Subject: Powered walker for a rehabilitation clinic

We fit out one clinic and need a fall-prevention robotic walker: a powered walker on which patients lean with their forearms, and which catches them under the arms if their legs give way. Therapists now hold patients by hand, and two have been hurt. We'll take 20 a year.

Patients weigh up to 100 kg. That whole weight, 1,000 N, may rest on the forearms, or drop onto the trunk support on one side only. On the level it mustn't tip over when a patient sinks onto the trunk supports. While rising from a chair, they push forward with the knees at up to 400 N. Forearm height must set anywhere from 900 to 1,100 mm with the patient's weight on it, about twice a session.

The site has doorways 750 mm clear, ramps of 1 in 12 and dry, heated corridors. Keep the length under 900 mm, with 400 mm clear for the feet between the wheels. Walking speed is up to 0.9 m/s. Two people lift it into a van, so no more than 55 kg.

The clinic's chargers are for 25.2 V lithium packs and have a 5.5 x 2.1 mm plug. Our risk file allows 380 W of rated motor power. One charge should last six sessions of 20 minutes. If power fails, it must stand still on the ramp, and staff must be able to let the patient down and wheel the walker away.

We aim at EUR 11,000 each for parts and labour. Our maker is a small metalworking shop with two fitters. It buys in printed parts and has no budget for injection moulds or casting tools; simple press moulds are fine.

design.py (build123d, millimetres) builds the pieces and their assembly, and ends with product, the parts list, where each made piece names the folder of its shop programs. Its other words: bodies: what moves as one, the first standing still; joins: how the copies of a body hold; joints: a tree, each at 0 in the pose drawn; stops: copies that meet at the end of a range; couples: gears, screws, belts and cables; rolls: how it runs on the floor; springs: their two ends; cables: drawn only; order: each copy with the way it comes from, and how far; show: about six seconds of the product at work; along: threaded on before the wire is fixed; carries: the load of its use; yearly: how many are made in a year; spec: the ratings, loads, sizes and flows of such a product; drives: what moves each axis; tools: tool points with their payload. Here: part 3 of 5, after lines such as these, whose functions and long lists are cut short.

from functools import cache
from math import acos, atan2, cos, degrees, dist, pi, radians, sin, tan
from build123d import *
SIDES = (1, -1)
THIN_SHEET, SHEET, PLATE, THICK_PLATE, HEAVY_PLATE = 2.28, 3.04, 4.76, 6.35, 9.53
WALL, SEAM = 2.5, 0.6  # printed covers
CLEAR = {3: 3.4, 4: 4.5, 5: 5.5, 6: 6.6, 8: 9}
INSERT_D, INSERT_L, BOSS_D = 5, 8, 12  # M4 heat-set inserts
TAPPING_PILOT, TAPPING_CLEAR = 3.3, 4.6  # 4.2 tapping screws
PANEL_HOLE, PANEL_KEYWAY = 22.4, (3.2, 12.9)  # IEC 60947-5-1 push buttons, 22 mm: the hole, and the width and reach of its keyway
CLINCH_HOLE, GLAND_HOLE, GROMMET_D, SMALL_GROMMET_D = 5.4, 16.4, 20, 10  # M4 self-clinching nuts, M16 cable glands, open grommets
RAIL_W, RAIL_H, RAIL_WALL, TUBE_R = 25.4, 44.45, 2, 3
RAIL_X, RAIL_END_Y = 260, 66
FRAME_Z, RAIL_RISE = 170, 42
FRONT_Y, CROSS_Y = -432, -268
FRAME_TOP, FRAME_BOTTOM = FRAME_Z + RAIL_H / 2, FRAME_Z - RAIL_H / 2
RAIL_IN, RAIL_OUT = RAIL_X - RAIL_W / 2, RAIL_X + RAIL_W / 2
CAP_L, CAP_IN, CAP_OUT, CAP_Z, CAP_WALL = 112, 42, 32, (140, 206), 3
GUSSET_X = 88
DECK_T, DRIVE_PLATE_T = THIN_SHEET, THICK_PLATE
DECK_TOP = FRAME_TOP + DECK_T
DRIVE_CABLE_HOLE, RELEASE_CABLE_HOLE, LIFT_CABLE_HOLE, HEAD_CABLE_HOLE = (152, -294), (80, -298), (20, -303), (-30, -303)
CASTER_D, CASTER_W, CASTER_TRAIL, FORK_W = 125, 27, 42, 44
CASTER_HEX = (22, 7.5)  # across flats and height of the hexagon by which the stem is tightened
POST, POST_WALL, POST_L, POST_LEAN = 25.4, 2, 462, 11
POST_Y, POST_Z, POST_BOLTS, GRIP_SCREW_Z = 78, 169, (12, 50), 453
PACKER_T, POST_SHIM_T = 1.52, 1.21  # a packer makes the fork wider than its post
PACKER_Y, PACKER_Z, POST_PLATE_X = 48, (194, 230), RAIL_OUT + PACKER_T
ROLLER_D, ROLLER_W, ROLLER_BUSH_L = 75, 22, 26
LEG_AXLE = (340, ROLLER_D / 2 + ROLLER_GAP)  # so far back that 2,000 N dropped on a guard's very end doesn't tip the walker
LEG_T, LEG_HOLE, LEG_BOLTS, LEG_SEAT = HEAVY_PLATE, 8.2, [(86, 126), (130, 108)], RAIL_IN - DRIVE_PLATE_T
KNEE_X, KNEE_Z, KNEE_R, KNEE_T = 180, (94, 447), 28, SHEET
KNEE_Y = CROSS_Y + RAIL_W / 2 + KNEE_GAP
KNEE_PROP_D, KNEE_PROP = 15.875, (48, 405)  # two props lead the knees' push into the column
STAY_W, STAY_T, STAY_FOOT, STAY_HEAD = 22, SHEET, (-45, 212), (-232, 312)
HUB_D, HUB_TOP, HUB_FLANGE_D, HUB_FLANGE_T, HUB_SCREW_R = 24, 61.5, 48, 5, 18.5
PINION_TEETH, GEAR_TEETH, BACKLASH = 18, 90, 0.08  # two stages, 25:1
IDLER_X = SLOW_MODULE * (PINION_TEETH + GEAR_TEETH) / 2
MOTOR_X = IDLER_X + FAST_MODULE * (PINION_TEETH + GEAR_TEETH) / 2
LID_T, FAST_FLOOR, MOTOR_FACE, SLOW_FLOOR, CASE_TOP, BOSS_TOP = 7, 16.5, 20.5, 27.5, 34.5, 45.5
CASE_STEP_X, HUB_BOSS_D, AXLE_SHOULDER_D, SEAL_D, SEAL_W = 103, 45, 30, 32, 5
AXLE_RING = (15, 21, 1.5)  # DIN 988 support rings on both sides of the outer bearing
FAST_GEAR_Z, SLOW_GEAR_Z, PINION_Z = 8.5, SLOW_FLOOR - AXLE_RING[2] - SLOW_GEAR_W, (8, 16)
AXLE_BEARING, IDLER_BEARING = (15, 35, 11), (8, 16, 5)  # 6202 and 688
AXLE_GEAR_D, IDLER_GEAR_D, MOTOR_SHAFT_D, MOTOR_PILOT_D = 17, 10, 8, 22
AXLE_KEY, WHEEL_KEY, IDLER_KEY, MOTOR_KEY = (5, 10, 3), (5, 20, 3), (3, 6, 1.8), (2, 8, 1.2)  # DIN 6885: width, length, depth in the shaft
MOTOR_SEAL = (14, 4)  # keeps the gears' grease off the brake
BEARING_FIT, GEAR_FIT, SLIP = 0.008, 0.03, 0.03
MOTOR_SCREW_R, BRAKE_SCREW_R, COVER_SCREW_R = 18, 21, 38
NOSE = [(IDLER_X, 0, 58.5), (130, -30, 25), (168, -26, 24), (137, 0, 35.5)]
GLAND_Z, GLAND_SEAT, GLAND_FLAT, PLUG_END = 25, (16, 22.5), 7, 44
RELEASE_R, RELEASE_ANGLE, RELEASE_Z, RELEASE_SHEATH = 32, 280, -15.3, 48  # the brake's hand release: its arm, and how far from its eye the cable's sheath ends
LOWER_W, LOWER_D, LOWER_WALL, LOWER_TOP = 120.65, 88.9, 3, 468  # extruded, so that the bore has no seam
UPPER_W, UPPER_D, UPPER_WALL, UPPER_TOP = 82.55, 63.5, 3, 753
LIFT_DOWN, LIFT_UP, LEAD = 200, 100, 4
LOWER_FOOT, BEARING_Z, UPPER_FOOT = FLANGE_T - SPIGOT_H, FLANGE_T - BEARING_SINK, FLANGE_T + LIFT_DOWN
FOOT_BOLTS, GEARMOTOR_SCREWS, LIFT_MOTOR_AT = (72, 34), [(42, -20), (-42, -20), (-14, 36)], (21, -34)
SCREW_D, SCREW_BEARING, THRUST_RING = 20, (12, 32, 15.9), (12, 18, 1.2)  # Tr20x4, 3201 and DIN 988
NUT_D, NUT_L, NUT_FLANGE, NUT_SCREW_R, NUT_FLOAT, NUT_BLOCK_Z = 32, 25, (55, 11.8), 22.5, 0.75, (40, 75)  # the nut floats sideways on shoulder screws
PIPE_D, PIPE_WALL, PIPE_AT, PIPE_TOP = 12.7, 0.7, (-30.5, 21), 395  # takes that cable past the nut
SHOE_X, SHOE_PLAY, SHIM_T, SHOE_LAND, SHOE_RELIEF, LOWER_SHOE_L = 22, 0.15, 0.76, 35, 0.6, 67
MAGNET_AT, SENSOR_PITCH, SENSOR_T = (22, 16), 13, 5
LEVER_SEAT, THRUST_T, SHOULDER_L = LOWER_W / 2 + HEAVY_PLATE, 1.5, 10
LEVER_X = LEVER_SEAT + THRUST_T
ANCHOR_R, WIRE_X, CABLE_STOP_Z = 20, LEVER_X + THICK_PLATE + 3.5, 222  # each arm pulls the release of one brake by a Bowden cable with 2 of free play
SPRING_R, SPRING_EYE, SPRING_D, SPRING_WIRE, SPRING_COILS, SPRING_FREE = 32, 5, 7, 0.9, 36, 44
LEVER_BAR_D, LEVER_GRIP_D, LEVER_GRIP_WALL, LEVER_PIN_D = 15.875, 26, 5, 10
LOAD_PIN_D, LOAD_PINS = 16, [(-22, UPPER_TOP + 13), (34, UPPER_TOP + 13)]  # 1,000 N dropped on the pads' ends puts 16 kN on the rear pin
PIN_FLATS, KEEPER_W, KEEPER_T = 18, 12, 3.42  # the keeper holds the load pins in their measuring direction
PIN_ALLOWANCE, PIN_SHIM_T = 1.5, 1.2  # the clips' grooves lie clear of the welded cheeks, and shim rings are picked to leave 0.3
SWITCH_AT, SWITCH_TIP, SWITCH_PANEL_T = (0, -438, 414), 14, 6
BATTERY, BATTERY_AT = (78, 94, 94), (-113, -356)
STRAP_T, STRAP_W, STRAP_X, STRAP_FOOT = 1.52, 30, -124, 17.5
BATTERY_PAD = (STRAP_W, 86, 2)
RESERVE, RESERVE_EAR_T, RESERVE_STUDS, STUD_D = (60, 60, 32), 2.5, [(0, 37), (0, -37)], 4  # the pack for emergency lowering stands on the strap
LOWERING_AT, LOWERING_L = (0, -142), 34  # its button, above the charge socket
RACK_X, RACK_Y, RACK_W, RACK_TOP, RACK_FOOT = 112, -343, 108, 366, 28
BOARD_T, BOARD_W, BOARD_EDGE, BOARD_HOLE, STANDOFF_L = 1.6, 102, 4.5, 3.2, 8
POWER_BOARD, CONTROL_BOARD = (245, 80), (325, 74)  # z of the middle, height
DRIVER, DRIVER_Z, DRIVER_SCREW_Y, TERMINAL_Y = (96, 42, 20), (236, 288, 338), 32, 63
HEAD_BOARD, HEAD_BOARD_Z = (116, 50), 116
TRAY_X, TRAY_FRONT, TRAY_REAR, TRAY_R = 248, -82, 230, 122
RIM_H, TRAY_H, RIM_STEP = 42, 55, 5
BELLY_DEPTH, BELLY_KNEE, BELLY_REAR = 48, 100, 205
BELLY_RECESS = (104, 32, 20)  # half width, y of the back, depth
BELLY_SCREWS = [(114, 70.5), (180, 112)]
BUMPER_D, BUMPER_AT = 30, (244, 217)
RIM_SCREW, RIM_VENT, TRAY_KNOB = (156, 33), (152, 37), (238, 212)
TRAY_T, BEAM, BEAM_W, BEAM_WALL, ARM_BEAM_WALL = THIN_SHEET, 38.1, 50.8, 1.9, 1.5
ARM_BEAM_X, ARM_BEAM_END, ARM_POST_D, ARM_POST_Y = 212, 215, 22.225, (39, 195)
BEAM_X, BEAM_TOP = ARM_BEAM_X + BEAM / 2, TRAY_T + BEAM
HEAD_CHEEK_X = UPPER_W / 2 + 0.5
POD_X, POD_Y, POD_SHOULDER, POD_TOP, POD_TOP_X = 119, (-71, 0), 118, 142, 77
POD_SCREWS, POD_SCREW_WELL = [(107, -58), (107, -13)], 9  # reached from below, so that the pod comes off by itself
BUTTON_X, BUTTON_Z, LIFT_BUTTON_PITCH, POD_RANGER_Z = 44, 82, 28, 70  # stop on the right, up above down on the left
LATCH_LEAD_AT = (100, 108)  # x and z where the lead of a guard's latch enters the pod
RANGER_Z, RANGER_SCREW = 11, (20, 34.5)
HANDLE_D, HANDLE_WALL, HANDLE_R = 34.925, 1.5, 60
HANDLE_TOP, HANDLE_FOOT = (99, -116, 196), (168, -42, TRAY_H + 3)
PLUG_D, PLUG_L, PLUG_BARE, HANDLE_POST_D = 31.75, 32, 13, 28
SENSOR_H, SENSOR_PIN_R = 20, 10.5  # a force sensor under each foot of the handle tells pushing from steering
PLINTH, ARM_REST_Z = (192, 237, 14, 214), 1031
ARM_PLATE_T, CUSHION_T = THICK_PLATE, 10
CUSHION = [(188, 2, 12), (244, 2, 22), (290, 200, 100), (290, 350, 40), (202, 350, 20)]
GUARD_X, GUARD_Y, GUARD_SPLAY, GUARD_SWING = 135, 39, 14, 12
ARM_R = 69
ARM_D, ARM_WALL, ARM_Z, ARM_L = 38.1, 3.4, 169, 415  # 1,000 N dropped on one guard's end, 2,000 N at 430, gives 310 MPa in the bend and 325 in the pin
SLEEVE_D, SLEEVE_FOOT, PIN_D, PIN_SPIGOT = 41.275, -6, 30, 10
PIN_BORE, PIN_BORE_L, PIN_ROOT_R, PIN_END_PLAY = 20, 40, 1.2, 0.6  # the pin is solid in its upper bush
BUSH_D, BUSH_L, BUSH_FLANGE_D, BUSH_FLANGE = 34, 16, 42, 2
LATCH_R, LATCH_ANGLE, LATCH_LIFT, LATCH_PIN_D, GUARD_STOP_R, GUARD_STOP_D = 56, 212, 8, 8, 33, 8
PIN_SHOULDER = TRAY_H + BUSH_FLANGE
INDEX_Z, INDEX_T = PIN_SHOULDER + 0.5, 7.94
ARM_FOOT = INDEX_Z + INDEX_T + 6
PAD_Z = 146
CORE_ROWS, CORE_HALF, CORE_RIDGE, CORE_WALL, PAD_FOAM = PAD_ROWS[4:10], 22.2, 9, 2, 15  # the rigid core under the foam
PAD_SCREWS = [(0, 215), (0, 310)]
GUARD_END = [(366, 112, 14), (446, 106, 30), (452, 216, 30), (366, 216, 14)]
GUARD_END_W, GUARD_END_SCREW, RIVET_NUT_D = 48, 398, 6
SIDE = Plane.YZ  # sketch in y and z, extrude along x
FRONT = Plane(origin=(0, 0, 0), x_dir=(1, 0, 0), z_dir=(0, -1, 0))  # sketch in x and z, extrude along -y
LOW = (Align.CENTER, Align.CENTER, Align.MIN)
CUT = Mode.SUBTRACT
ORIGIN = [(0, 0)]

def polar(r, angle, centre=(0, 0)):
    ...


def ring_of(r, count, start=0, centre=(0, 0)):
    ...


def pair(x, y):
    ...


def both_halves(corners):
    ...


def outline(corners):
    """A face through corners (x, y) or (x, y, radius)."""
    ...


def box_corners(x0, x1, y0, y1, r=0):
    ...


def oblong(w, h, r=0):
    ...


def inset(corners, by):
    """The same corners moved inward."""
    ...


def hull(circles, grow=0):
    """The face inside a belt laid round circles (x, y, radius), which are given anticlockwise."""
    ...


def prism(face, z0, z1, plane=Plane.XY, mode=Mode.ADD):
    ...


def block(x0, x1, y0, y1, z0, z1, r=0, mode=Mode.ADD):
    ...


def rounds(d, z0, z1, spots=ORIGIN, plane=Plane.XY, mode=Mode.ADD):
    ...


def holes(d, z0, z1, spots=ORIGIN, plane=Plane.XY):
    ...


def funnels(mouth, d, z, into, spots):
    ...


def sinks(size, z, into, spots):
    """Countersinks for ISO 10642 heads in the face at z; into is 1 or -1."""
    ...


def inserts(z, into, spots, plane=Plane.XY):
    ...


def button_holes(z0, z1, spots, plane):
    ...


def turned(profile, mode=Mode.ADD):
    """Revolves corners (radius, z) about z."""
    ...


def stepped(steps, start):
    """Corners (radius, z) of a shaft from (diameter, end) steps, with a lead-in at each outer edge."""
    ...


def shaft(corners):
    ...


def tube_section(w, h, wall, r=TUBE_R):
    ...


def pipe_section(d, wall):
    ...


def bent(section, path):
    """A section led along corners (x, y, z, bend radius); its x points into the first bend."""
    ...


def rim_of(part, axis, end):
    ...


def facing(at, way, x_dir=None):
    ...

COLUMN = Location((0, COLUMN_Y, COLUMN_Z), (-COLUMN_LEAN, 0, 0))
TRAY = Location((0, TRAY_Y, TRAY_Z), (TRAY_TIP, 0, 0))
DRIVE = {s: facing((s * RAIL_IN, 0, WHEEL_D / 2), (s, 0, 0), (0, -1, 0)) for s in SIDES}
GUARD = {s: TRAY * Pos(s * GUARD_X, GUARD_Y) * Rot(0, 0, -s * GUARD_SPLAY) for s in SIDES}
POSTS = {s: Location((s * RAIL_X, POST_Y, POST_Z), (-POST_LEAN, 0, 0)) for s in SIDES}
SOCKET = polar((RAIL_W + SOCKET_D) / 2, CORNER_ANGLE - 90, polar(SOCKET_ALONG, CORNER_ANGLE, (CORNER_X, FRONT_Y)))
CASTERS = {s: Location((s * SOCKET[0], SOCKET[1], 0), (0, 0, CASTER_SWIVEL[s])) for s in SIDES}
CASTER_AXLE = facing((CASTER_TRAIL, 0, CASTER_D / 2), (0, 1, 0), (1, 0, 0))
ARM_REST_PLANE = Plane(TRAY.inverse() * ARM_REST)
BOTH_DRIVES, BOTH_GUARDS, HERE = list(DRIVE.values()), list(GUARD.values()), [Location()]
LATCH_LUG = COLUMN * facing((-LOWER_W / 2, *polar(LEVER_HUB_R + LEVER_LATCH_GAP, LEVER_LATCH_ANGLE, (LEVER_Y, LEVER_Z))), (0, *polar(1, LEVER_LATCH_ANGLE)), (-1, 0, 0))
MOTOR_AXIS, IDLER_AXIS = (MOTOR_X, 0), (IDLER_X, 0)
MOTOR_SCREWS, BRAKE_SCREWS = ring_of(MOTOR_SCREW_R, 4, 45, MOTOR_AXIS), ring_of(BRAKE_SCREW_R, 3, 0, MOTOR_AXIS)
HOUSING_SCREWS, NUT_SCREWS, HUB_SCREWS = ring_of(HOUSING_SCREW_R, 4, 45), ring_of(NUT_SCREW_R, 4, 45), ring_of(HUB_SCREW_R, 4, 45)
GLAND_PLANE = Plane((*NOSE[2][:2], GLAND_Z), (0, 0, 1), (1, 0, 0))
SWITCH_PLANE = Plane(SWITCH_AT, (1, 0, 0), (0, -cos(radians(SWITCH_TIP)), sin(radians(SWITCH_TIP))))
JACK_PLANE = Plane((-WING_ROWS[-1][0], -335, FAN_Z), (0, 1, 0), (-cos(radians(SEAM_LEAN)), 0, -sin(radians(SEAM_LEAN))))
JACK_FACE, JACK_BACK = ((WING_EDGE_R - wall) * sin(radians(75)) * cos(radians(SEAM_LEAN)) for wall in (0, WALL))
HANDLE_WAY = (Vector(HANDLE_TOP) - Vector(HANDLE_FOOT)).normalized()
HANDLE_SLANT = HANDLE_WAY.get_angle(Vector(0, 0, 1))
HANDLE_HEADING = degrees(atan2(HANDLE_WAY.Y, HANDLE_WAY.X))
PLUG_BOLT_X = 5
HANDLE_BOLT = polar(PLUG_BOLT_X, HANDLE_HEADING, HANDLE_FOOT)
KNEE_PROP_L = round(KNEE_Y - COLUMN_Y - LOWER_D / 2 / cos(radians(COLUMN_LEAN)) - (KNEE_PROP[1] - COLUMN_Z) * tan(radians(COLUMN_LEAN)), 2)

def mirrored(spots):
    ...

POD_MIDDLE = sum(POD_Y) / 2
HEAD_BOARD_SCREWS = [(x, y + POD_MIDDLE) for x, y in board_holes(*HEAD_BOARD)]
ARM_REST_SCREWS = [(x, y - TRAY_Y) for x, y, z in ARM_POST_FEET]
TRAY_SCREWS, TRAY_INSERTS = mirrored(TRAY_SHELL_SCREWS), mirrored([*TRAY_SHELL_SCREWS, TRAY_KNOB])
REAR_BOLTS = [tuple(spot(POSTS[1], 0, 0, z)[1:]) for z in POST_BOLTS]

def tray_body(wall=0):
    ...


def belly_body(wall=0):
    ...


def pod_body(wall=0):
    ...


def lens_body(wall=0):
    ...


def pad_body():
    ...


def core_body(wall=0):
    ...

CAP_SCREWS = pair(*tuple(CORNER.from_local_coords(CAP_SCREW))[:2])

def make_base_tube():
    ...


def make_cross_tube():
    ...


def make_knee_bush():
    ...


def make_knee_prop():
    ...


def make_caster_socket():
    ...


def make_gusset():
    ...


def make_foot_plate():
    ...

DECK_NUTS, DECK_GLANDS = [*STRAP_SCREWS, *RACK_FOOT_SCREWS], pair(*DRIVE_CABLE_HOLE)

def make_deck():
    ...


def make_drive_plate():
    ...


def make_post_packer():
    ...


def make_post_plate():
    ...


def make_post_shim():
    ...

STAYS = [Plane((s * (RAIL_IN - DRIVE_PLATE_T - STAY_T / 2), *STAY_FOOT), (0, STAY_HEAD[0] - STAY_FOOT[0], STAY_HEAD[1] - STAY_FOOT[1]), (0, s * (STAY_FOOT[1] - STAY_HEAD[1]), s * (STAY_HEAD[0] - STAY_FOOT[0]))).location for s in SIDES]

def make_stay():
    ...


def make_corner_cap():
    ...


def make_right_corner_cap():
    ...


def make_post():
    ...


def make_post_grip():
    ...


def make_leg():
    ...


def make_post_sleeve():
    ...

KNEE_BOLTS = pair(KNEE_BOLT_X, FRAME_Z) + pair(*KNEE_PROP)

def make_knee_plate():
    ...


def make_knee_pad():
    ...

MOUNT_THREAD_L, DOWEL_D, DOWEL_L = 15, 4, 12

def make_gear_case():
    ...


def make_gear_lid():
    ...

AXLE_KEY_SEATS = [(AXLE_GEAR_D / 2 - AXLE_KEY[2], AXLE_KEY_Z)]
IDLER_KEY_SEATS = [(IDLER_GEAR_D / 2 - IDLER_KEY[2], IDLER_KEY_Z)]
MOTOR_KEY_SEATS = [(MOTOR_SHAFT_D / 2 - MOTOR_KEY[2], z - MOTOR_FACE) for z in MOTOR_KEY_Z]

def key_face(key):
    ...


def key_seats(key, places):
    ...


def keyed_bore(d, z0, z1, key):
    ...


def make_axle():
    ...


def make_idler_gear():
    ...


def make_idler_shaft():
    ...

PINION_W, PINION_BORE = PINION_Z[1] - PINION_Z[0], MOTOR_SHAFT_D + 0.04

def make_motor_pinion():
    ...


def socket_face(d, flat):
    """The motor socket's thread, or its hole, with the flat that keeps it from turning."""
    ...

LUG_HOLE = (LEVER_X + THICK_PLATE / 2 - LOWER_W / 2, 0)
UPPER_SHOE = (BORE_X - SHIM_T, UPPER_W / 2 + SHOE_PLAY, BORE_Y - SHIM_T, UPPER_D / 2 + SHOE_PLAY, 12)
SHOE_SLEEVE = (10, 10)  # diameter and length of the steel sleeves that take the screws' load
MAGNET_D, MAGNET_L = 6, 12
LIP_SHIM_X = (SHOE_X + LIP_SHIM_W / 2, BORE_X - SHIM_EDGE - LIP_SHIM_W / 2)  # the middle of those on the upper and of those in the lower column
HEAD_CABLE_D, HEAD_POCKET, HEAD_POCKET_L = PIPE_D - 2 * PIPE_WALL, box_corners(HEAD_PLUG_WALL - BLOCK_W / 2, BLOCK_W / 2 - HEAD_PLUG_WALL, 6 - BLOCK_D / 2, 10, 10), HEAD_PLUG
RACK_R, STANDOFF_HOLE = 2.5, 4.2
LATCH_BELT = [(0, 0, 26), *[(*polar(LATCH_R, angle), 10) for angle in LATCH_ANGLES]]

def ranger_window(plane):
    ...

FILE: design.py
FRONT_RANGER = Plane((0, TRAY_FRONT + RIM_STEP, RANGER_Z), (1, 0, 0), (0, -1, 0))
REAR_RANGER = Plane((0, POD_Y[1] - RIM_STEP, POD_RANGER_Z), (-1, 0, 0), (0, 1, 0))
POD_BACK = Plane((0, POD_Y[1], BUTTON_Z), (-1, 0, 0), (0, 1, 0))


def plinth(s, wall=0):
    x0, x1, y0, y1 = PLINTH
    with BuildPart() as p:
        prism(outline(inset(box_corners(*sorted((s * x0, s * x1)), y0, y1, 14), wall)), TRAY_H - 6 - wall, TRAY_H + 30)
        split(bisect_by=ARM_REST_PLANE.offset(-wall - SEAM), keep=Keep.BOTTOM)
    return p.part


def make_tray_shell():
    with BuildPart() as p:
        add([tray_body(), *[plinth(s) for s in SIDES]])
        with BuildPart() as bumpers:
            rounds(BUMPER_D, 1, RIM_H - 2, pair(*BUMPER_AT))
            fillet(bumpers.edges().filter_by(GeomType.CIRCLE), 9)
        add([tray_body(WALL), *[plinth(s, WALL + 1) for s in SIDES]], mode=CUT)
        with BuildPart():
            rounds(BOSS_D, TRAY_T, TRAY_H, TRAY_INSERTS)
            for s in SIDES:
                rounds(10, s * BEAM_X, s * TRAY_X, [RIM_SCREW], SIDE)
            add(tray_body(1), mode=Mode.INTERSECT)
        inserts(TRAY_T, 1, TRAY_INSERTS)
        holes(TAPPING_CLEAR, BEAM_X, TRAY_X, [RIM_SCREW], SIDE)
        holes(TAPPING_CLEAR, -BEAM_X, -TRAY_X, [RIM_SCREW], SIDE)
        holes(3, -TRAY_FRONT - 2 * RIM_STEP, -TRAY_FRONT, pair(*RIM_VENT), FRONT)
        holes(ARM_POST_D + 3, -10, 0, mirrored(ARM_REST_SCREWS), ARM_REST_PLANE)
        latch = Pos(GUARD_X, GUARD_Y) * Rot(0, 0, -GUARD_SPLAY) * hull(LATCH_BELT, 0.75)
        for window in (latch, latch.mirror(Plane.YZ)):
            prism(window, RIM_H + 2, TRAY_H + 1, mode=CUT)
        holes(HANDLE_POST_D + 0.8, RIM_H, TRAY_H + 1, pair(*HANDLE_BOLT))
        rounds(POD_SCREW_WELL + 3, TRAY_T + 0.5, TRAY_H - 1, mirrored(POD_SCREWS))
        holes(POD_SCREW_WELL, 0, TRAY_H - WALL, mirrored(POD_SCREWS))
        holes(CLEAR[4], RIM_H, TRAY_H + 1, mirrored(POD_SCREWS))
        block(-90, 90, POD_MIDDLE - 18, POD_MIDDLE + 26, RIM_H, TRAY_H + 1, 8, CUT)
        ranger_window(FRONT_RANGER)
    return p.part


BELLY_SEAT = -WALL


def make_belly():
    screws = mirrored(BELLY_SCREWS)
    with BuildPart() as p:
        add(belly_body())
        add(belly_body(WALL), mode=CUT)
        with BuildPart():
            rounds(BOSS_D, -BELLY_DEPTH, 0, screws)
            add(belly_body(1), mode=Mode.INTERSECT)
        holes(CLEAR[4], -BELLY_DEPTH, 0, screws)
        holes(8.4, -BELLY_DEPTH, BELLY_SEAT, screws)
        for s in SIDES:
            block(*sorted((s * (HEAD_CHEEK_X - 4), s * (HEAD_CHEEK_X + PLATE + 4))), 0, BELLY_RECESS[1] + 2 * WALL, 2 * WALL - BELLY_DEPTH, 0, mode=CUT)
    return p.part


POD_BUTTONS = [(BUTTON_X, 0), *[(-BUTTON_X, s * LIFT_BUTTON_PITCH / 2) for s in SIDES]]
HEAD_BOARD_TOP = HEAD_BOARD_Z + BOARD_T


def make_pod():
    with BuildPart() as p:
        add(pod_body())
        add(pod_body(WALL), mode=CUT)
        for x, y in mirrored(POD_SCREWS):
            block(*sorted((x - 6 * x / abs(x), (POD_X - 1.5) * x / abs(x))), y - 5.5, y + 5.5, TRAY_H, TRAY_H + 13)
        inserts(TRAY_H, 1, mirrored(POD_SCREWS))
        rounds(8.5, HEAD_BOARD_TOP, POD_TOP - 1, HEAD_BOARD_SCREWS)
        holes(4, HEAD_BOARD_TOP, HEAD_BOARD_TOP + 7, HEAD_BOARD_SCREWS)  # M3 heat-set inserts
        block(-46, 46, POD_MIDDLE - 22, POD_MIDDLE + 22, POD_TOP - 5, POD_TOP, 6, CUT)
        button_holes(-5, 5, POD_BUTTONS, POD_BACK)
        holes(2.6, -5, 5, pair(*LATCH_LEAD_AT), FRONT)
        block(-26, 26, POD_Y[1] - RIM_STEP - WALL, POD_Y[1] - 1, POD_RANGER_Z + RANGER_SCREW[1] - 6, POD_RANGER_Z + RANGER_SCREW[1] + 6)
        ranger_window(REAR_RANGER)
    return p.part


def make_lens():
    with BuildPart() as p:
        add(lens_body())
        add(lens_body(2.5), mode=CUT)
    return p.part


HANDLE_PATH = both_halves([(*(Vector(HANDLE_FOOT) + HANDLE_WAY * PLUG_BARE), 0), (*HANDLE_TOP, HANDLE_R)])
PLUGS = [TRAY * Pos(s * HANDLE_FOOT[0], *HANDLE_FOOT[1:]) * Rot(0, 0, 90 + s * (HANDLE_HEADING - 90)) * Rot(0, HANDLE_SLANT, 0) for s in SIDES]
PLUG_SEAT = Plane(Rot(0, -HANDLE_SLANT, 0))
PLUG_THREAD_L = 17


def make_handle():
    with BuildPart() as p:
        bent(pipe_section(HANDLE_D, HANDLE_WALL), HANDLE_PATH)
    return p.part


def make_handle_plug():
    with BuildPart() as p:
        rounds(PLUG_D, -20, PLUG_L)
        split(bisect_by=PLUG_SEAT, keep=Keep.TOP)
        holes(8, 0, PLUG_THREAD_L, [(PLUG_BOLT_X, 0)], PLUG_SEAT)
    return p.part


HANDLE_POST_FOOT = TRAY_T + SENSOR_H
HANDLE_POST = stepped([(HANDLE_POST_D, HANDLE_FOOT[2])], HANDLE_POST_FOOT)


def make_handle_post():
    with BuildPart() as p:
        shaft(HANDLE_POST)
        holes(CLEAR[8], 0, HANDLE_FOOT[2])
    return p.part


def make_arm_plate():
    with BuildPart() as p:
        prism(outline(inset(CUSHION, 1)), 0, ARM_PLATE_T)
        holes(CLEAR[6], 0, ARM_PLATE_T, ARM_REST_SCREWS)
    return p.part


def make_cushion():
    with BuildPart() as p:
        prism(outline(CUSHION), 0, CUSHION_T)
        holes(12, 0, CUSHION_T, ARM_REST_SCREWS)
    return p.part


# ---------------------------------------------------------------- Trunk guards

ARM_PATH = [(0, 0, ARM_FOOT, 0), (0, 0, ARM_Z, ARM_R), (0, ARM_L, ARM_Z, 0)]


def make_guard_arm():
    with BuildPart() as p:
        bent(pipe_section(ARM_D, ARM_WALL), ARM_PATH)
        holes(RIVET_NUT_D, ARM_Z - ARM_D, ARM_Z, [(0, GUARD_END_SCREW)])
        holes(CLEAR[4], ARM_Z - ARM_D, ARM_Z + ARM_D, PAD_SCREWS)
    return p.part


# The guard stands on its pin's shoulder, so no weld sets the clip's play. The arm is butt-welded through its wall, on the spigot
CLIP_TOP, CLIP_GROOVE = SLEEVE_FOOT - BUSH_FLANGE - PIN_END_PLAY, (28.6, 1.6)  # DIN 471, 30
JOURNAL_D, SPIGOT_D, PIN_FOOT = PIN_D - 0.06, ARM_D - 2 * ARM_WALL - 0.2, CLIP_TOP - 5
GUARD_PIN = stepped([(JOURNAL_D, PIN_SHOULDER), (ARM_D, ARM_FOOT), (SPIGOT_D, ARM_FOOT + PIN_SPIGOT)], PIN_FOOT)


def make_guard_pin():
    floor = PIN_FOOT + PIN_BORE_L
    with BuildPart() as p:
        shaft([*GUARD_PIN[:2], (*GUARD_PIN[2], PIN_ROOT_R), *GUARD_PIN[3:]])
        turned([(0, PIN_FOOT), (PIN_BORE / 2, PIN_FOOT), (PIN_BORE / 2, floor), (0, floor + 0.3 * PIN_BORE)], CUT)
        prism(pipe_section(PIN_D + 2, (PIN_D + 2 - CLIP_GROOVE[0]) / 2), CLIP_TOP - CLIP_GROOVE[1], CLIP_TOP, mode=CUT)
    return p.part


def make_index_plate():
    with BuildPart() as p:
        prism(hull([(0, 0, 26), (LATCH_R, 0, 11)]), 0, INDEX_T)
        holes(ARM_D + 0.2, 0, INDEX_T)
        holes(12, 0, INDEX_T, [(LATCH_R, 0)])  # M12 x 1.5 index plunger
        holes(GUARD_STOP_D, 0, INDEX_T, [(GUARD_STOP_R, 0)])
    return p.part


def saddle(grow=0):
    """The groove that sits down on the arm."""
    return hull([(0, ARM_Z - 0.1, ARM_D / 2 + 0.1), (0, PAD_Z - 10, ARM_D / 2 + 0.8)], grow)

def make_pad_core():
    with BuildPart() as p:
        add(core_body())
        with BuildPart(mode=CUT):
            add(core_body(CORE_WALL))
            prism(saddle(WALL), 0, -ARM_L, FRONT, CUT)
            holes(BOSS_D, ARM_Z, ARM_Z + ARM_D / 2 + INSERT_L + 4, PAD_SCREWS)
        prism(saddle(), 0, -ARM_L, FRONT, CUT)
        inserts(ARM_Z + ARM_D / 2 - 1, 1, PAD_SCREWS)
    return p.part


def pad_groove():
    with BuildPart() as p:
        prism(saddle(), 11.5, -ARM_L, FRONT)
        add(core_body())
    return p.part


def make_trunk_pad():
    with BuildPart() as p:
        add(pad_body())
        add(pad_groove(), mode=CUT)
    return p.part


def make_guard_end():
    with BuildPart() as p:
        prism(outline(GUARD_END), -GUARD_END_W / 2, GUARD_END_W / 2, SIDE)
        fillet([*rim_of(p.part, Axis.X, 0), *rim_of(p.part, Axis.X, -1)], 12)
        with BuildPart(mode=CUT):
            room = prism(outline(inset(GUARD_END, 3)), 3 - GUARD_END_W / 2, GUARD_END_W / 2 - 3, SIDE)
            fillet([*rim_of(room, Axis.X, 0), *rim_of(room, Axis.X, -1)], 9)
            holes(ARM_D + 8, 0, -ARM_L - 4, [(0, ARM_Z)], FRONT)
            holes(14, 0, ARM_Z, [(0, GUARD_END_SCREW)])
        holes(ARM_D + 0.5, 0, -ARM_L, [(0, ARM_Z)], FRONT)
        holes(9, -GUARD_END[0][0] + 1, -GUARD_END[0][0] - 5, [(0, ARM_Z + 30)], FRONT)  # lets the powder out
        holes(CLEAR[4], 0, ARM_Z, [(0, GUARD_END_SCREW)])
        holes(9.5, 0, ARM_Z - ARM_D / 2 - 3, [(0, GUARD_END_SCREW)])
    return p.part


# ---------------------------------------------------------------- Bought units


def solid_of(*steps, bore=0):
    """A round part from (diameter, from, to) steps."""
    with BuildPart() as p:
        for d, z0, z1 in steps:
            rounds(d, z0, z1)
        if bore:
            holes(bore, -1000, 1000)
    return p.part


def hexagon(across, z0, z1):
    return prism(outline(ring_of(across / 2 / cos(radians(30)), 6)), z0, z1)


def make_caster_stem():
    with BuildPart() as p:
        hexagon(CASTER_HEX[0], FRAME_BOTTOM - CASTER_HEX[1], FRAME_BOTTOM)
        add(solid_of((30, CAP_Z[0] - 16, CAP_Z[0] - 1), (20, CAP_Z[0] - 1, FRAME_BOTTOM), (12, FRAME_BOTTOM, FRAME_BOTTOM + 25)))
    return p.part


def make_caster_fork():
    top, hood, half = CAP_Z[0] - 0.8, CAP_Z[0] - 2.5, FORK_W / 2
    with BuildPart() as p:
        prism(outline([(-half, hood), (half + 4, hood, 20), (50, 121, 20), (CASTER_TRAIL + 14, 48, 13), (CASTER_TRAIL - 10, 48, 12), (-half, 108, 10)]), -half, half, FRONT)
        prism(hull([(0, 0, half - 0.2), (70, 0, half - 3)]), 0, top, mode=Mode.INTERSECT)
        rounds(FORK_W - 0.4, hood, top)
        holes(CASTER_D + 7, -CASTER_W / 2 - 1.5, CASTER_W / 2 + 1.5, plane=Plane(CASTER_AXLE))
        rounds(12, -CASTER_W / 2 - 2, CASTER_W / 2 + 2, plane=Plane(CASTER_AXLE))
        holes(30.1, CAP_Z[0] - 16.05, top)
    return p.part


def make_caster_wheel():
    half, rim = CASTER_W / 2, CASTER_D / 2 - 7
    with BuildPart() as p:
        turned([(6.05, -half - 1.3), (12, -half - 1.3), (14, 1 - half), (36, 1 - half), (38, 3 - half), (rim - 5, 3 - half), (rim - 3, -half), (rim, -half),
                (rim, half), (rim - 3, half), (rim - 5, half - 3), (38, half - 3), (36, half - 1), (14, half - 1), (12, half + 1.3), (6.05, half + 1.3)])
    return p.part


def make_caster_tread():
    half, r = CASTER_W / 2, CASTER_D / 2
    with BuildPart() as p:
        turned([(r - 7, -half), (r, -half, 6), (r, half, 6), (r - 7, half)])
    return p.part


def make_tube_plug():
    bore = POST - 2 * POST_WALL
    with BuildPart() as p:
        prism(oblong(POST, POST, TUBE_R), -4, 0)
        chamfer(rim_of(p.part, Axis.Z, 0), 2)  # leads the post into its fork
        prism(tube_section(bore + 0.06, bore + 0.06, 2, TUBE_R - POST_WALL + 1), 0, 6.5)
    return p.part


def make_roller_bush():
    return solid_of((20, 0, 1.8), (12, 0, ROLLER_BUSH_L), (20, ROLLER_BUSH_L - 1.8, ROLLER_BUSH_L), bore=LEG_HOLE)


def make_roller():
    with BuildPart() as p:
        turned([(6.05, 2), (ROLLER_D / 2, 2, 7), (ROLLER_D / 2, 2 + ROLLER_W, 7), (6.05, 2 + ROLLER_W)])
    return p.part


def make_wheel_motor():
    with BuildPart() as p:
        rounds(60, 0, 38)
        rounds(MOTOR_PILOT_D - 0.04, -2, 0)
        holes(MOTOR_SHAFT_D + 0.1, -2, 38)
        holes(44, 8, 34)
        holes(4, 0, 7, ring_of(MOTOR_SCREW_R, 4, 45))
    return p.part


def make_wheel_rotor():
    with BuildPart() as p:
        add(solid_of((MOTOR_SHAFT_D, -MOTOR_FACE - 10, 38), (43.4, 8.1, 33.9)))
        key_seats(MOTOR_KEY, MOTOR_KEY_SEATS)
        holes(3, -MOTOR_FACE - 10, -MOTOR_FACE)
    return p.part


def make_brake():
    with BuildPart() as p:
        add(solid_of((48, -3, 0), (35, -14, -3), (17, RELEASE_Z - 1.3, -14), (20, RELEASE_Z - 2.1, RELEASE_Z - 1.3), bore=13))
        holes(27, -6, -2)
        holes(CLEAR[3], -3, 0, ring_of(BRAKE_SCREW_R, 3))
    return p.part


def make_brake_lever():
    with BuildPart() as p:
        prism(hull([(0, 0, 12), (RELEASE_R, 0, 4)]), RELEASE_Z - 1.1, RELEASE_Z + 1.1)
        holes(17.1, -20, 0)
        holes(3, -20, 0, [(RELEASE_R, 0)])
    return p.part


def make_brake_disc():
    with BuildPart() as p:
        add(solid_of((12, -10, -0.5), (26, -5.8, -2.2)))
        keyed_bore(PINION_BORE, -0.5, -10, MOTOR_KEY)
    return p.part


def make_shaft_seal():
    return solid_of((SEAL_D, 0, SEAL_W), bore=HUB_D)


def make_motor_seal():
    return solid_of((MOTOR_SEAL[0], 0, MOTOR_SEAL[1]), bore=MOTOR_SHAFT_D)


END_WASHER_T = 3.5


def make_axle_washer():
    with BuildPart() as p:
        rounds(22, 0, END_WASHER_T)
        holes(CLEAR[6], 0, END_WASHER_T)
        sinks(6, END_WASHER_T, -1, ORIGIN)
    return p.part


def make_key(key):
    with BuildPart() as p:
        prism(key_face(key), 0, key[0], SIDE)
    return p.part


@cache
def bearing_ring(sizes, outer):
    bore, outside, width = sizes
    between, balls = bore + 0.32 * (outside - bore), bore + 0.45 * (outside - bore)
    if not outer:
        return solid_of((between, 0, width), (balls, 0.3 * width, 0.7 * width), bore=bore)
    with BuildPart() as p:
        add(solid_of((outside, 0, width), bore=between + 0.1))
        holes(balls + 0.1, 0.3 * width - 0.05, 0.7 * width + 0.05)
    return p.part


def flatted(d, z0, z1, mode):
    """The lead screw's tail, with its flat."""
    with BuildPart() as p:
        rounds(d, z0, z1)
        block(d / 2 - 1, d, -d, d, z0, z1, mode=CUT)
    add(p.part, mode=mode)


THRUST_RING_Z = BEARING_Z + SCREW_BEARING[2]


def make_lead_screw():
    shoulder = THRUST_RING_Z + THRUST_RING[2]  # the core of a Tr20x4 is 15.5 across, so the shoulder is whole
    with BuildPart() as p:
        rounds(SCREW_D, shoulder, UPPER_FOOT + NUT_BLOCK_Z[0] + NUT_L + LIFT_UP + 8)
        rounds(SCREW_BEARING[0] + BEARING_FIT, BEARING_Z, shoulder)
        rounds(12, -1, BEARING_Z)
        flatted(9.97, -30, -1, Mode.ADD)
    return p.part


def make_lead_nut():
    with BuildPart() as p:
        add(solid_of((NUT_FLANGE[0], -NUT_FLANGE[1], 0), (NUT_D, 0, NUT_L), bore=SCREW_D + 0.1))
        holes(6 + 2 * NUT_FLOAT, -NUT_FLANGE[1], 0, NUT_SCREWS)
    return p.part


def make_nut_screw():
    with BuildPart() as p:
        add(solid_of((5, -9.5, 0), (6, 0, 12), (10, 12, 16.5)))
        prism(outline(ring_of(1.75, 6)), 14, 16.5, mode=CUT)
    return p.part


def make_lift_gearmotor():
    with BuildPart() as p:
        for ear in GEARMOTOR_SCREWS:
            prism(hull([(0, 0, 20), (*ear, 7)]), -4, 0)
        rounds(58, -54, 0)
        rounds(28, 24, -17, [LIFT_MOTOR_AT], FRONT)
        rounds(52, -17, -97, [LIFT_MOTOR_AT], FRONT)
        holes(24, -2, 0)
        holes(18.1, -54, 0)
        holes(40, -40, -28)
        holes(CLEAR[5], -4, 0, GEARMOTOR_SCREWS)
    return p.part


def make_lift_output():
    with BuildPart() as p:
        add(solid_of((18, -54, -2), (39, -39.9, -28.1)))
        hexagon(13, -66, -54)
        flatted(10, -33, -2, CUT)
    return p.part


def make_shoe_sleeve():
    return solid_of((SHOE_SLEEVE[0], 0, SHOE_SLEEVE[1]), bore=6.2)


def make_grommet(d, t, bore):
    return solid_of((d + 2.4, -2, 0), (d, 0, t), (d + 4, t, t + 2), bore=bore)


COIL_D, COIL_R, COIL_TURNS = 6, 20, 9  # the column's cable


def make_cable_bush():
    return solid_of((PIPE_D, 0, 3), (HEAD_CABLE_D + 0.06, -10, 0), bore=COIL_D)


def make_cable_anchor():
    with BuildPart() as p:
        add(solid_of((5, -6, 0), (9, 0, 7)))
        holes(2, -5, 5, [(0, WIRE_X - LEVER_X - THICK_PLATE)], FRONT)
    return p.part


def make_cable_adjuster():
    with BuildPart() as p:
        add(solid_of((6, -3, 13), (9, -15, -3), bore=2.2))
        holes(5.2, -15, -5)
    return p.part


def make_spring_eye():
    with BuildPart() as p:
        hexagon(7, 0, 1.4)
        rounds(4, -6, SPRING_EYE + 2.5)
        holes(2, -2, 2, [(0, SPRING_EYE)], FRONT)
    return p.part


def make_wave_washer(sizes):
    bore, outside, height = sizes
    return solid_of((outside, -height, 0), bore=bore)


def make_rivet_nut():
    return solid_of((RIVET_NUT_D, 0, 12.5), bore=4)


def make_weld_stud():
    return solid_of((4.5, 0, 0.8), (3, 0.8, 10))


def make_hall_switch():
    with BuildPart() as p:
        block(-6, 6, -6, SENSOR_PITCH + 5, 0, SENSOR_T, 2)
        holes(CLEAR[3], 0, SENSOR_T, [(0, SENSOR_PITCH)])
        holes(5, 0, 1, [(0, SENSOR_PITCH)])
    return p.part


def make_shoulder_screw():
    with BuildPart() as p:
        add(solid_of((8, -9, 0), (LEVER_PIN_D - 0.05, 0, SHOULDER_L), (16, SHOULDER_L, SHOULDER_L + 7)))
        prism(outline(ring_of(2.9, 6)), SHOULDER_L + 3.5, SHOULDER_L + 7, mode=CUT)
    return p.part


LOAD_PIN_X = HEAD_CHEEK_X + PLATE
PIN_GROOVE_X = -LOAD_PIN_X - PIN_ALLOWANCE


def make_load_pin():
    end = PIN_GROOVE_X
    with BuildPart() as p:
        add(solid_of((22, LOAD_PIN_X, LOAD_PIN_X + 7), (LOAD_PIN_D - 0.03, end, LOAD_PIN_X), (12, end - 1.35, end), (LOAD_PIN_D - 0.03, end - 4, end - 1.35)))
        prism(oblong(PIN_FLATS, 24), end - 4, LOAD_PIN_X + 7, mode=Mode.INTERSECT)
    return p.part


def make_handle_sensor():
    with BuildPart() as p:
        rounds(HANDLE_POST_D, 0, SENSOR_H)
        rounds(3, -2, 0, [(0, SENSOR_PIN_R)])
        holes(CLEAR[8], 0, SENSOR_H)
    return p.part


def make_battery():
    with BuildPart() as p:
        Box(*BATTERY, align=LOW)
        fillet(p.edges(), 4)
    return p.part


def make_battery_pad():
    with BuildPart() as p:
        Box(*BATTERY_PAD, align=LOW)
    return p.part


def make_reserve_pack():
    with BuildPart() as p:
        prism(oblong(*RESERVE[:2], 7), 0, RESERVE[2])
        prism(hull([(*stud, 6) for stud in RESERVE_STUDS]), 0, RESERVE_EAR_T)
        holes(CLEAR[4], 0, RESERVE_EAR_T, RESERVE_STUDS)
    return p.part


def make_driver():
    with BuildPart() as p:
        prism(oblong(*DRIVER[:2], 3), -4, 0)
        prism(oblong(DRIVER[0] - 6, DRIVER[1] - 4, 2), -DRIVER[2], -4)
        block(0, TERMINAL_Y + 9, -14, 14, 1 - DRIVER[2], -3, 2)
        holes(4, -8, 0, pair(DRIVER_SCREW_Y, 0))
    return p.part


def make_ranger():
    with BuildPart() as p:
        prism(oblong(19, 15, 2), -WALL, RIM_STEP - 0.5)
        block(-26, 26, -7.5, RANGER_SCREW[1] + 3.5, -WALL - 9, -WALL, 2)
        holes(3, -WALL - 8, -WALL, pair(*RANGER_SCREW))
    return p.part


def button_key():
    width, reach = PANEL_KEYWAY
    block(0, reach - 0.4, 0.2 - width / 2, width / 2 - 0.2, -2, 0)


def make_push_button(length=24):
    with BuildPart() as p:
        add(solid_of((26, 0, 2), (17, 2, 3), (22, -12, 0), (18, -length, -12)))
        button_key()
    return p.part


def make_stop_button():
    with BuildPart() as p:
        turned([(0, -34), (9, -34), (9, -12), (11, -12), (11, 0), (14, 0), (14, 4), (8, 4), (8, 11), (15, 11), (15, 20, 5), (0, 21)])
        button_key()
    return p.part


def make_tray_knob():
    with BuildPart() as p:
        turned([(0, -10), (2, -10), (2, 0), (5, 0), (5, 4), (10, 4, 1), (10, 10, 3), (0, 10)])
    return p.part


def make_panel_nut():
    with BuildPart() as p:
        hexagon(25, 0, 3)
        holes(22, 0, 3)
    return p.part


def make_gland():
    with BuildPart() as p:
        hexagon(19, 0, 3.5)
        add(solid_of((16, -8, 0), (15.2, 3.5, 5.5), (21.2, 5.5, 19)))
        with Locations((0, 0, 19)):
            Cone(10.6, 7.6, 6, align=LOW)
        holes(9, -8, 25)
    return p.part


def make_drive_socket():
    with BuildPart() as p:
        add(solid_of((20, 0, 3), (15, 3, 12)))
        prism(socket_face(16, GLAND_FLAT), -12, 0)
    return p.part


def make_drive_plug():
    with BuildPart() as p:
        add(solid_of((21, 3, 18), (18.5, 18, PLUG_END - 8), (14, PLUG_END - 8, PLUG_END)))
        holes(15, 3, 13)
        holes(8, PLUG_END - 8, PLUG_END)
    return p.part


def make_charge_socket():
    with BuildPart() as p:
        add(solid_of((10, 0, 2), (8, -8, 0), (6.5, -13, -8)))
        holes(5.6, -7, 2)
    return p.part


def make_guard_bush():
    with BuildPart() as p:
        add(solid_of((BUSH_FLANGE_D, 0, BUSH_FLANGE), (BUSH_D + 0.03, BUSH_FLANGE - BUSH_L, 0), bore=PIN_D))
        funnels(PIN_D + 2 * PIN_ROOT_R, PIN_D, BUSH_FLANGE, -1, ORIGIN)
    return p.part


def make_guard_clip():
    lugs = [polar(CLIP_GROOVE[0] / 2 + 2.5, s * 13) for s in SIDES]
    with BuildPart() as p:
        rounds(CLIP_GROOVE[0] + 6, 0, 1.5)
        rounds(4.8, 0, 1.5, lugs)
        holes(CLIP_GROOVE[0], 0, 1.5)
        holes(2, 0, 1.5, lugs)
        block(0, PIN_D, -1.5, 1.5, 0, 1.5, mode=CUT)
    return p.part


PLUNGER_LEAD = (3, 9, 12)  # where the lead leaves the sensor, which clips on any flat


def make_plunger_body():
    with BuildPart() as p:
        rounds(12, -INDEX_T, 0)
        hexagon(14, 0, 20)
        block(-PLUNGER_LEAD[0], PLUNGER_LEAD[0], 0, 11, 7, 19)
        holes(LATCH_PIN_D + 0.05, -INDEX_T, 20)
        holes(9.6, -1.2, 1 + LATCH_LIFT)
    return p.part


def make_plunger_pin():
    r, tip = LATCH_PIN_D / 2, -INDEX_T - LATCH_LIFT
    with BuildPart() as p:
        turned([(0, tip), (r - 0.5, tip), (r, tip + 0.5), (r, -1), (4.75, -1), (4.75, 1), (r, 1), (r, 20), (5.5, 20), (5.5, 29, 2), (0, 29)])
        with Locations(Pos(0, 0, 38) * Rot(90, 0, 0)):
            Torus(13.5, 1.5)
    return p.part


# ---------------------------------------------------------------- Fasteners

HEADS = {"ISO4762": {3: (5.5, 3), 4: (7, 4), 5: (8.5, 5), 6: (10, 6), 8: (13, 8)}, "ISO7380": {3: (5.7, 1.65), 4: (7.6, 2.2), 5: (9.5, 2.75), 6: (10.5, 3.3), 8: (14, 4.4)},
         "ISO10642": {3: (6.7, 1.86), 4: (8.96, 2.48), 6: (13.4, 3.72)}, "TAPPING": {4.2: (8, 3.4)}}
NUTS = {"ISO10511 M3": (3, 5.5, 4), "ISO10511 M4": (4, 7, 5), "ISO7040 M6": (6, 10, 7), "ISO7040 M8": (8, 13, 9.2), "ISO4035 M12x1": (12, 18, 6), "ISO4035 M8x1": (8, 13, 4),
        "ISO4035 M6": (6, 10, 3.2), "brass lock nut M16x1.5": (16, 19, 3)}
CLIPS = {"DIN6799 12": (12, 23, 1.3)}
RINGS = {"INSERT M4x8": (4, 5, -8), "INSERT M3x5": (3, 4, -5), "STANDOFF M3x8": (3, STANDOFF_HOLE, STANDOFF_L), "ISO2338 4x12": (0, DOWEL_D, DOWEL_L), "MAGNET 6x12": (0, MAGNET_D, MAGNET_L),
         "STUD M4x10": (0, STUD_D, 10), "nylon thrust washer 10x20x1.5": (10.2, 20, THRUST_T), "washer 3.2x11x1": (3.2, 11, 1), "shim ring DIN 988 16x22x1.2": (LOAD_PIN_D + 0.1, 22, PIN_SHIM_T),
         "support ring DIN 988 15x21x1.5": (AXLE_RING[0] + 0.1, *AXLE_RING[1:]), "support ring DIN 988 12x18x1.2": (THRUST_RING[0] + 0.1, *THRUST_RING[1:])}
STANDARD = {
    "Cap screw": "TAPPING 4.2x13", "Low box screw": "TAPPING 4.2x13", "Grip screw": "TAPPING 4.2x13", "Guard end screw": "ISO7380 M4x16",
    "Post bolt": "ISO7380 M6x45", "Post nut": "ISO7040 M6", "Roller bolt": "ISO7380 M8x50", "Roller nut": "ISO7040 M8", "Leg bolt": "ISO7380 M8x30", "Leg nut": "ISO7040 M8",
    "Knee bolt": "ISO7380 M6x12", "Stay bolt": "ISO7380 M6x16", "Stay nut": "ISO7040 M6",
    "Motor screw": "ISO10642 M4x10", "Lid dowel": "ISO2338 4x12", "Brake screw": "ISO4762 M3x8", "Lid screw": "ISO4762 M4x20", "Mount bolt": "ISO7380 M6x25",
    "Rotor washer": "washer 3.2x11x1", "Rotor screw": "ISO7380 M3x8", "Axle ring": "support ring DIN 988 15x21x1.5", "Hub screw": "ISO7380 M5x12",
    "Cover screw": "ISO7380 M4x8", "Gland nut": "brass lock nut M16x1.5", "Axle screw": "ISO10642 M6x20", "Disc screw": "ISO10642 M3x16",
    "Foot bolt": "ISO7380 M8x20", "Housing screw": "ISO10642 M4x20", "Lock nut": "ISO4035 M12x1", "Thrust ring": "support ring DIN 988 12x18x1.2", "Gearmotor screw": "ISO4762 M5x16",
    "Lower shoe screw": "ISO7380 M5x25", "Upper shoe screw": "ISO7380 M4x16", "Magnet": "MAGNET 6x12", "Hall nut": "ISO10511 M3", "Collar screw": "TAPPING 4.2x13",
    "Lever stop": "ISO4762 M5x8", "Thrust washer": "nylon thrust washer 10x20x1.5", "Lever screw": "ISO7380 M6x16", "Adjuster nut": "ISO4035 M6", "Head screw": "ISO7380 M6x16", "Pin clip": "DIN6799 12",
    "Strap screw": "ISO4762 M4x8", "Rack screw": "ISO4762 M4x8", "Standoff": "STANDOFF M3x8", "Board screw": "ISO7380 M3x6", "Driver screw": "ISO7380 M4x8",
    "Shell insert": "INSERT M4x8", "Shell screw": "ISO7380 M4x10", "Tie insert": "INSERT M4x8", "Tie screw": "ISO4762 M4x12", "Socket nut": "ISO4035 M8x1",
    "Tray insert": "INSERT M4x8", "Tray screw": "ISO7380 M4x10", "Arm rest screw": "ISO7380 M6x16", "Belly screw": "ISO7380 M4x8",
    "Pod insert": "INSERT M4x8", "Pod screw": "ISO7380 M4x10", "Head board insert": "INSERT M3x5", "Head board screw": "ISO7380 M3x6", "Ranger screw": "ISO7380 M3x8",
    "Handle bolt": "ISO7380 M8x70", "Guard stop": "ISO4762 M8x16", "Pad insert": "INSERT M4x8", "Pad screw": "ISO7380 M4x45", "Rim screw": "TAPPING 4.2x25", "Pack stud": "STUD M4x10", "Pack nut": "ISO10511 M4",
    "Pin shim": "shim ring DIN 988 16x22x1.2", "Keeper screw": "ISO7380 M4x8", "Deck nut": "CLINCH M4", "Tray nut": "CLINCH M4", "Deck gland nut": "brass lock nut M16x1.5",
}


@cache
def make_standard(code):
    kind, _, size = code.partition(" ")
    with BuildPart() as p:
        if code in RINGS:
            bore, outside, length = RINGS[code]
            add(solid_of((outside, 0, length), bore=bore))
        elif code in NUTS:
            bore, across, height = NUTS[code]
            hexagon(across, 0, height)
            holes(bore, 0, height)
        elif kind == "CLINCH":
            add(solid_of((7.9, 0, 2), (CLINCH_HOLE, -0.9, 0), bore=4))
        elif code in CLIPS:
            groove, outside, t = CLIPS[code]
            add(solid_of((outside, 0, t), bore=groove))
            block(0, outside, -0.42 * groove, 0.42 * groove, 0, t, mode=CUT)
        else:
            d, length = map(float, size.lstrip("M").split("x"))
            head, high = HEADS[kind][d]
            top = {"ISO4762": [(d / 2, 0), (head / 2, 0), (head / 2, high), (0, high)], "ISO10642": [(d / 2, -high), (head / 2, 0), (0, 0)]}.get(kind, [(d / 2, 0), (head / 2, 0), (head / 2, 0.3 * high), (0.28 * head, high), (0, high)])
            turned([(0, -length), (0.4 * d, -length), (d / 2, 0.1 * d - length), *top])
            prism(outline(ring_of(0.36 * d, 6)), top[-1][1] - 0.55 * high, top[-1][1], mode=CUT)
    return p.part


def seats(spots, z, way=1, plane=Plane.XY):
    """Places for screws whose heads bear at z and look along way."""
    return [plane.location * Pos(x, y, z) * Rot(90 - 90 * way, 0, 0) for x, y in spots]


def both_ways(spots, z, way=1):
    """The same on the left and on the right of a piece."""
    return [at for s in SIDES for at in seats(spots, s * z, s * way, SIDE)]


def copies(piece, frames, places=HERE):
    shape = make_standard(STANDARD[piece]) if isinstance(piece, str) else piece
    return [frame * place * shape for frame in frames for place in places]


def plates(x, t):
    return [SIDE.location * Pos(0, 0, x), SIDE.location * Pos(0, 0, -x - t)]


def flipped(z, t):
    """A flat piece for the left, and turned over for the right."""
    return [Pos(0, 0, z), Pos(0, 0, z + t) * Rot(0, 180, 0)]


ROLLERS = both_ways([LEG_AXLE], LEG_SEAT)
GLANDS = [DRIVE[s] * Pos(0, (s + 1) * -NOSE[2][1]) * GLAND_PLANE.location for s in SIDES]
RELEASES = [DRIVE[s] * Pos(*MOTOR_AXIS) * Rot(0, 0, -s * RELEASE_ANGLE) for s in SIDES]
INDEX_PLATES = [GUARD[s] * Rot(0, 0, 90 + s * (LATCH_ANGLE - 90)) * Pos(0, 0, INDEX_Z) for s in SIDES]
PLUNGERS = [*[at * Pos(LATCH_R, 0, INDEX_T) * Rot(0, 0, 90 - 90 * s) for s, at in zip(SIDES, INDEX_PLATES)], LATCH_LUG * Pos(*LUG_HOLE, INDEX_T) * Rot(0, 0, 180)]  # the guards' and the lever's
STRAP = Pos(STRAP_X, BATTERY_AT[1], DECK_TOP)
CARRIAGE = COLUMN * Pos(0, 0, UPPER_FOOT)
RACK_FACE = RACK_X + THIN_SHEET
BOARDS = [SIDE.location * Pos(RACK_Y, z, RACK_X + STANDOFF_L) for z, h in (POWER_BOARD, CONTROL_BOARD)]
MESH = Rot(0, 0, 180 / PINION_TEETH)  # turns the idler's teeth into the gaps of their mates
HALF_TURN = [Location(), Rot(0, 0, 180)]

if __name__ == "__main__":
    axle_bearings = [Pos(0, 0, SLOW_FLOOR), Pos(0, 0, LID_T - AXLE_BEARING[2])]
    idler_bearings = [Pos(IDLER_X, 0, SLOW_FLOOR), Pos(IDLER_X, 0, LID_T - IDLER_BEARING[2])]
    caster_wheels = [c * CASTER_AXLE for c in CASTERS.values()]
    driver, button, grommet, cable_bush = make_driver(), make_push_button(), make_grommet(GROMMET_D, THIN_SHEET, GROMMET_D - 6), make_cable_bush()
    panel_nuts = [*seats(ORIGIN, -SWITCH_PANEL_T, -1, SWITCH_PLANE), *[TRAY * at for at in seats(POD_BUTTONS, -WALL, -1, POD_BACK)], *seats([LOWERING_AT], JACK_BACK, -1, JACK_PLANE)]
    lip_shims = [frame * turn * FRONT.location * Pos(x, z, y) for frame, across, z, y in ((CARRIAGE, LIP_SHIM_X[0], 0, UPPER_D / 2), (COLUMN, LIP_SHIM_X[1], LOWER_TOP - SHOE_LAND, UPPER_SHOE[2]))
                 for turn in HALF_TURN for x in (across, -across)]
    assembly = Compound(children=[
        Location() * make_base_tube(),  # Base tube-1
        Pos(0, CROSS_Y, FRAME_Z) * make_cross_tube(),  # Cross tube-1
        *copies(make_caster_socket(), seats(pair(*SOCKET), FRAME_BOTTOM)),  # Caster socket
        *copies(make_gusset(), plates(GUSSET_X, PLATE)),  # Gusset
        *copies(make_foot_plate(), [COLUMN * Pos(0, 0, -HEAVY_PLATE)], HALF_TURN),  # Foot plate
        Pos(0, 0, FRAME_TOP) * make_deck(),  # Deck-1
        *copies("Deck nut", seats(DECK_NUTS, FRAME_TOP, -1)),  # Deck nut
        *copies(make_gland(), seats(DECK_GLANDS, FRAME_TOP, -1)),  # Deck gland
        *copies("Deck gland nut", seats(DECK_GLANDS, DECK_TOP)),  # Deck gland nut
        *copies(grommet, seats([LIFT_CABLE_HOLE, HEAD_CABLE_HOLE], FRAME_TOP)),  # Deck grommet
        *copies(make_grommet(SMALL_GROMMET_D, DECK_T, 5.5), seats(pair(*RELEASE_CABLE_HOLE), FRAME_TOP)),  # Release grommet
        *copies(make_drive_plate(), plates(RAIL_IN - DRIVE_PLATE_T, DRIVE_PLATE_T)),  # Drive plate
        *copies(make_post_packer(), plates(RAIL_OUT, PACKER_T)),  # Post packer
        *copies(make_post_plate(), plates(POST_PLATE_X, SHEET)),  # Post plate
        *copies(make_stay(), STAYS),  # Stay
        Location() * make_corner_cap(),  # Corner cap-1
        Location() * make_right_corner_cap(),  # Right corner cap-1
        *copies("Cap screw", seats(CAP_SCREWS, FRAME_BOTTOM - 3, -1)),  # Cap screw
        *copies(make_caster_stem(), CASTERS.values()),  # Caster stem
        *copies(make_caster_fork(), CASTERS.values()),  # Caster fork
        *copies(make_caster_wheel(), caster_wheels),  # Caster wheel
        *copies(make_caster_tread(), caster_wheels),  # Caster tread
        *copies(make_post(), POSTS.values()),  # Post
        *copies(make_post_grip(), seats(pair(RAIL_X, 0), 0)),  # Post grip
        *copies("Grip screw", POSTS.values(), seats([(0, GRIP_SCREW_Z)], -POST / 2 - 2.3, -1, SIDE)),  # Grip screw
        *copies(make_tube_plug(), POSTS.values()),  # Tube plug
        *copies(make_post_sleeve(), POSTS.values(), seats([(0, z) for z in POST_BOLTS], POST / 2, -1, SIDE)),  # Post sleeve
        *copies(make_post_shim(), [post * at for post, at in zip(POSTS.values(), plates(POST / 2, POST_SHIM_T))]),  # Post shim
        *copies("Post bolt", both_ways(REAR_BOLTS, POST_PLATE_X + SHEET)),  # Post bolt

        *copies("Post nut", both_ways(REAR_BOLTS, RAIL_IN - DRIVE_PLATE_T, -1)),  # Post nut
        *copies(make_leg(), plates(LEG_SEAT - LEG_T, LEG_T)),  # Leg
        *copies("Leg bolt", both_ways(LEG_BOLTS, LEG_SEAT - LEG_T, -1)),  # Leg bolt
        *copies("Leg nut", both_ways(LEG_BOLTS, RAIL_IN)),  # Leg nut
        *copies(make_roller_bush(), ROLLERS),  # Roller bush
        *copies(make_roller(), ROLLERS),  # Roller
        *copies("Roller bolt", ROLLERS, seats(ORIGIN, -LEG_T, -1)),  # Roller bolt
        *copies("Roller nut", ROLLERS, seats(ORIGIN, ROLLER_BUSH_L)),  # Roller nut
        Pos(0, KNEE_Y) * make_knee_plate(),  # Knee plate-1
        facing((0, KNEE_Y + KNEE_T, 0), (0, 1, 0), (-1, 0, 0)) * make_knee_pad(),  # Knee pad-1
        *copies("Knee bolt", seats(KNEE_BOLTS, -KNEE_Y - KNEE_T, -1, FRONT)),  # Knee bolt
        *copies(make_knee_bush(), seats(KNEE_BOLTS[:2], -KNEE_Y, 1, FRONT)),  # Knee bush
        *copies(make_knee_prop(), [facing((x, KNEE_Y - KNEE_PROP_L, z), (0, 1, 0), (-1, 0, 0)) for x, z in pair(*KNEE_PROP)]),  # Knee prop
        *copies("Stay bolt", both_ways([STAY_HEAD], KNEE_X + KNEE_T + STAY_T)),  # Stay bolt
        *copies("Stay nut", both_ways([STAY_HEAD], KNEE_X, -1)),  # Stay nut

        *copies(make_gear_case(), BOTH_DRIVES),  # Gear case
        *copies(make_gear_lid(), BOTH_DRIVES),  # Gear lid
        *copies(make_wheel_motor(), BOTH_DRIVES, seats([MOTOR_AXIS], MOTOR_FACE)),  # Wheel motor
        *copies(make_wheel_rotor(), BOTH_DRIVES, seats([MOTOR_AXIS], MOTOR_FACE)),  # Wheel rotor
        *copies(make_key(MOTOR_KEY), BOTH_DRIVES, [Pos(MOTOR_X + x, 0, MOTOR_FACE + z) for x, z in MOTOR_KEY_SEATS]),  # Motor key
        *copies("Motor screw", BOTH_DRIVES, seats(MOTOR_SCREWS, FAST_FLOOR, -1)),  # Motor screw
        *copies(make_motor_pinion(), BOTH_DRIVES, seats([MOTOR_AXIS], PINION_Z[0])),  # Motor pinion
        *copies(make_idler_shaft(), BOTH_DRIVES, [Pos(IDLER_X) * MESH]),  # Idler shaft
        *copies(make_key(IDLER_KEY), BOTH_DRIVES, [Pos(IDLER_X) * MESH * Pos(x, 0, z) for x, z in IDLER_KEY_SEATS]),  # Idler key
        *copies(make_idler_gear(), BOTH_DRIVES, [Pos(IDLER_X, 0, FAST_GEAR_Z) * MESH]),  # Idler gear
        *copies(bearing_ring(IDLER_BEARING, True), BOTH_DRIVES, idler_bearings),  # Idler bearing
        *copies(bearing_ring(IDLER_BEARING, False), BOTH_DRIVES, idler_bearings),  # Idler bearing ring
        *copies(make_axle(), BOTH_DRIVES),  # Axle
        *copies(make_key(AXLE_KEY), BOTH_DRIVES, [Pos(x, 0, z) for x, z in AXLE_KEY_SEATS]),  # Axle key
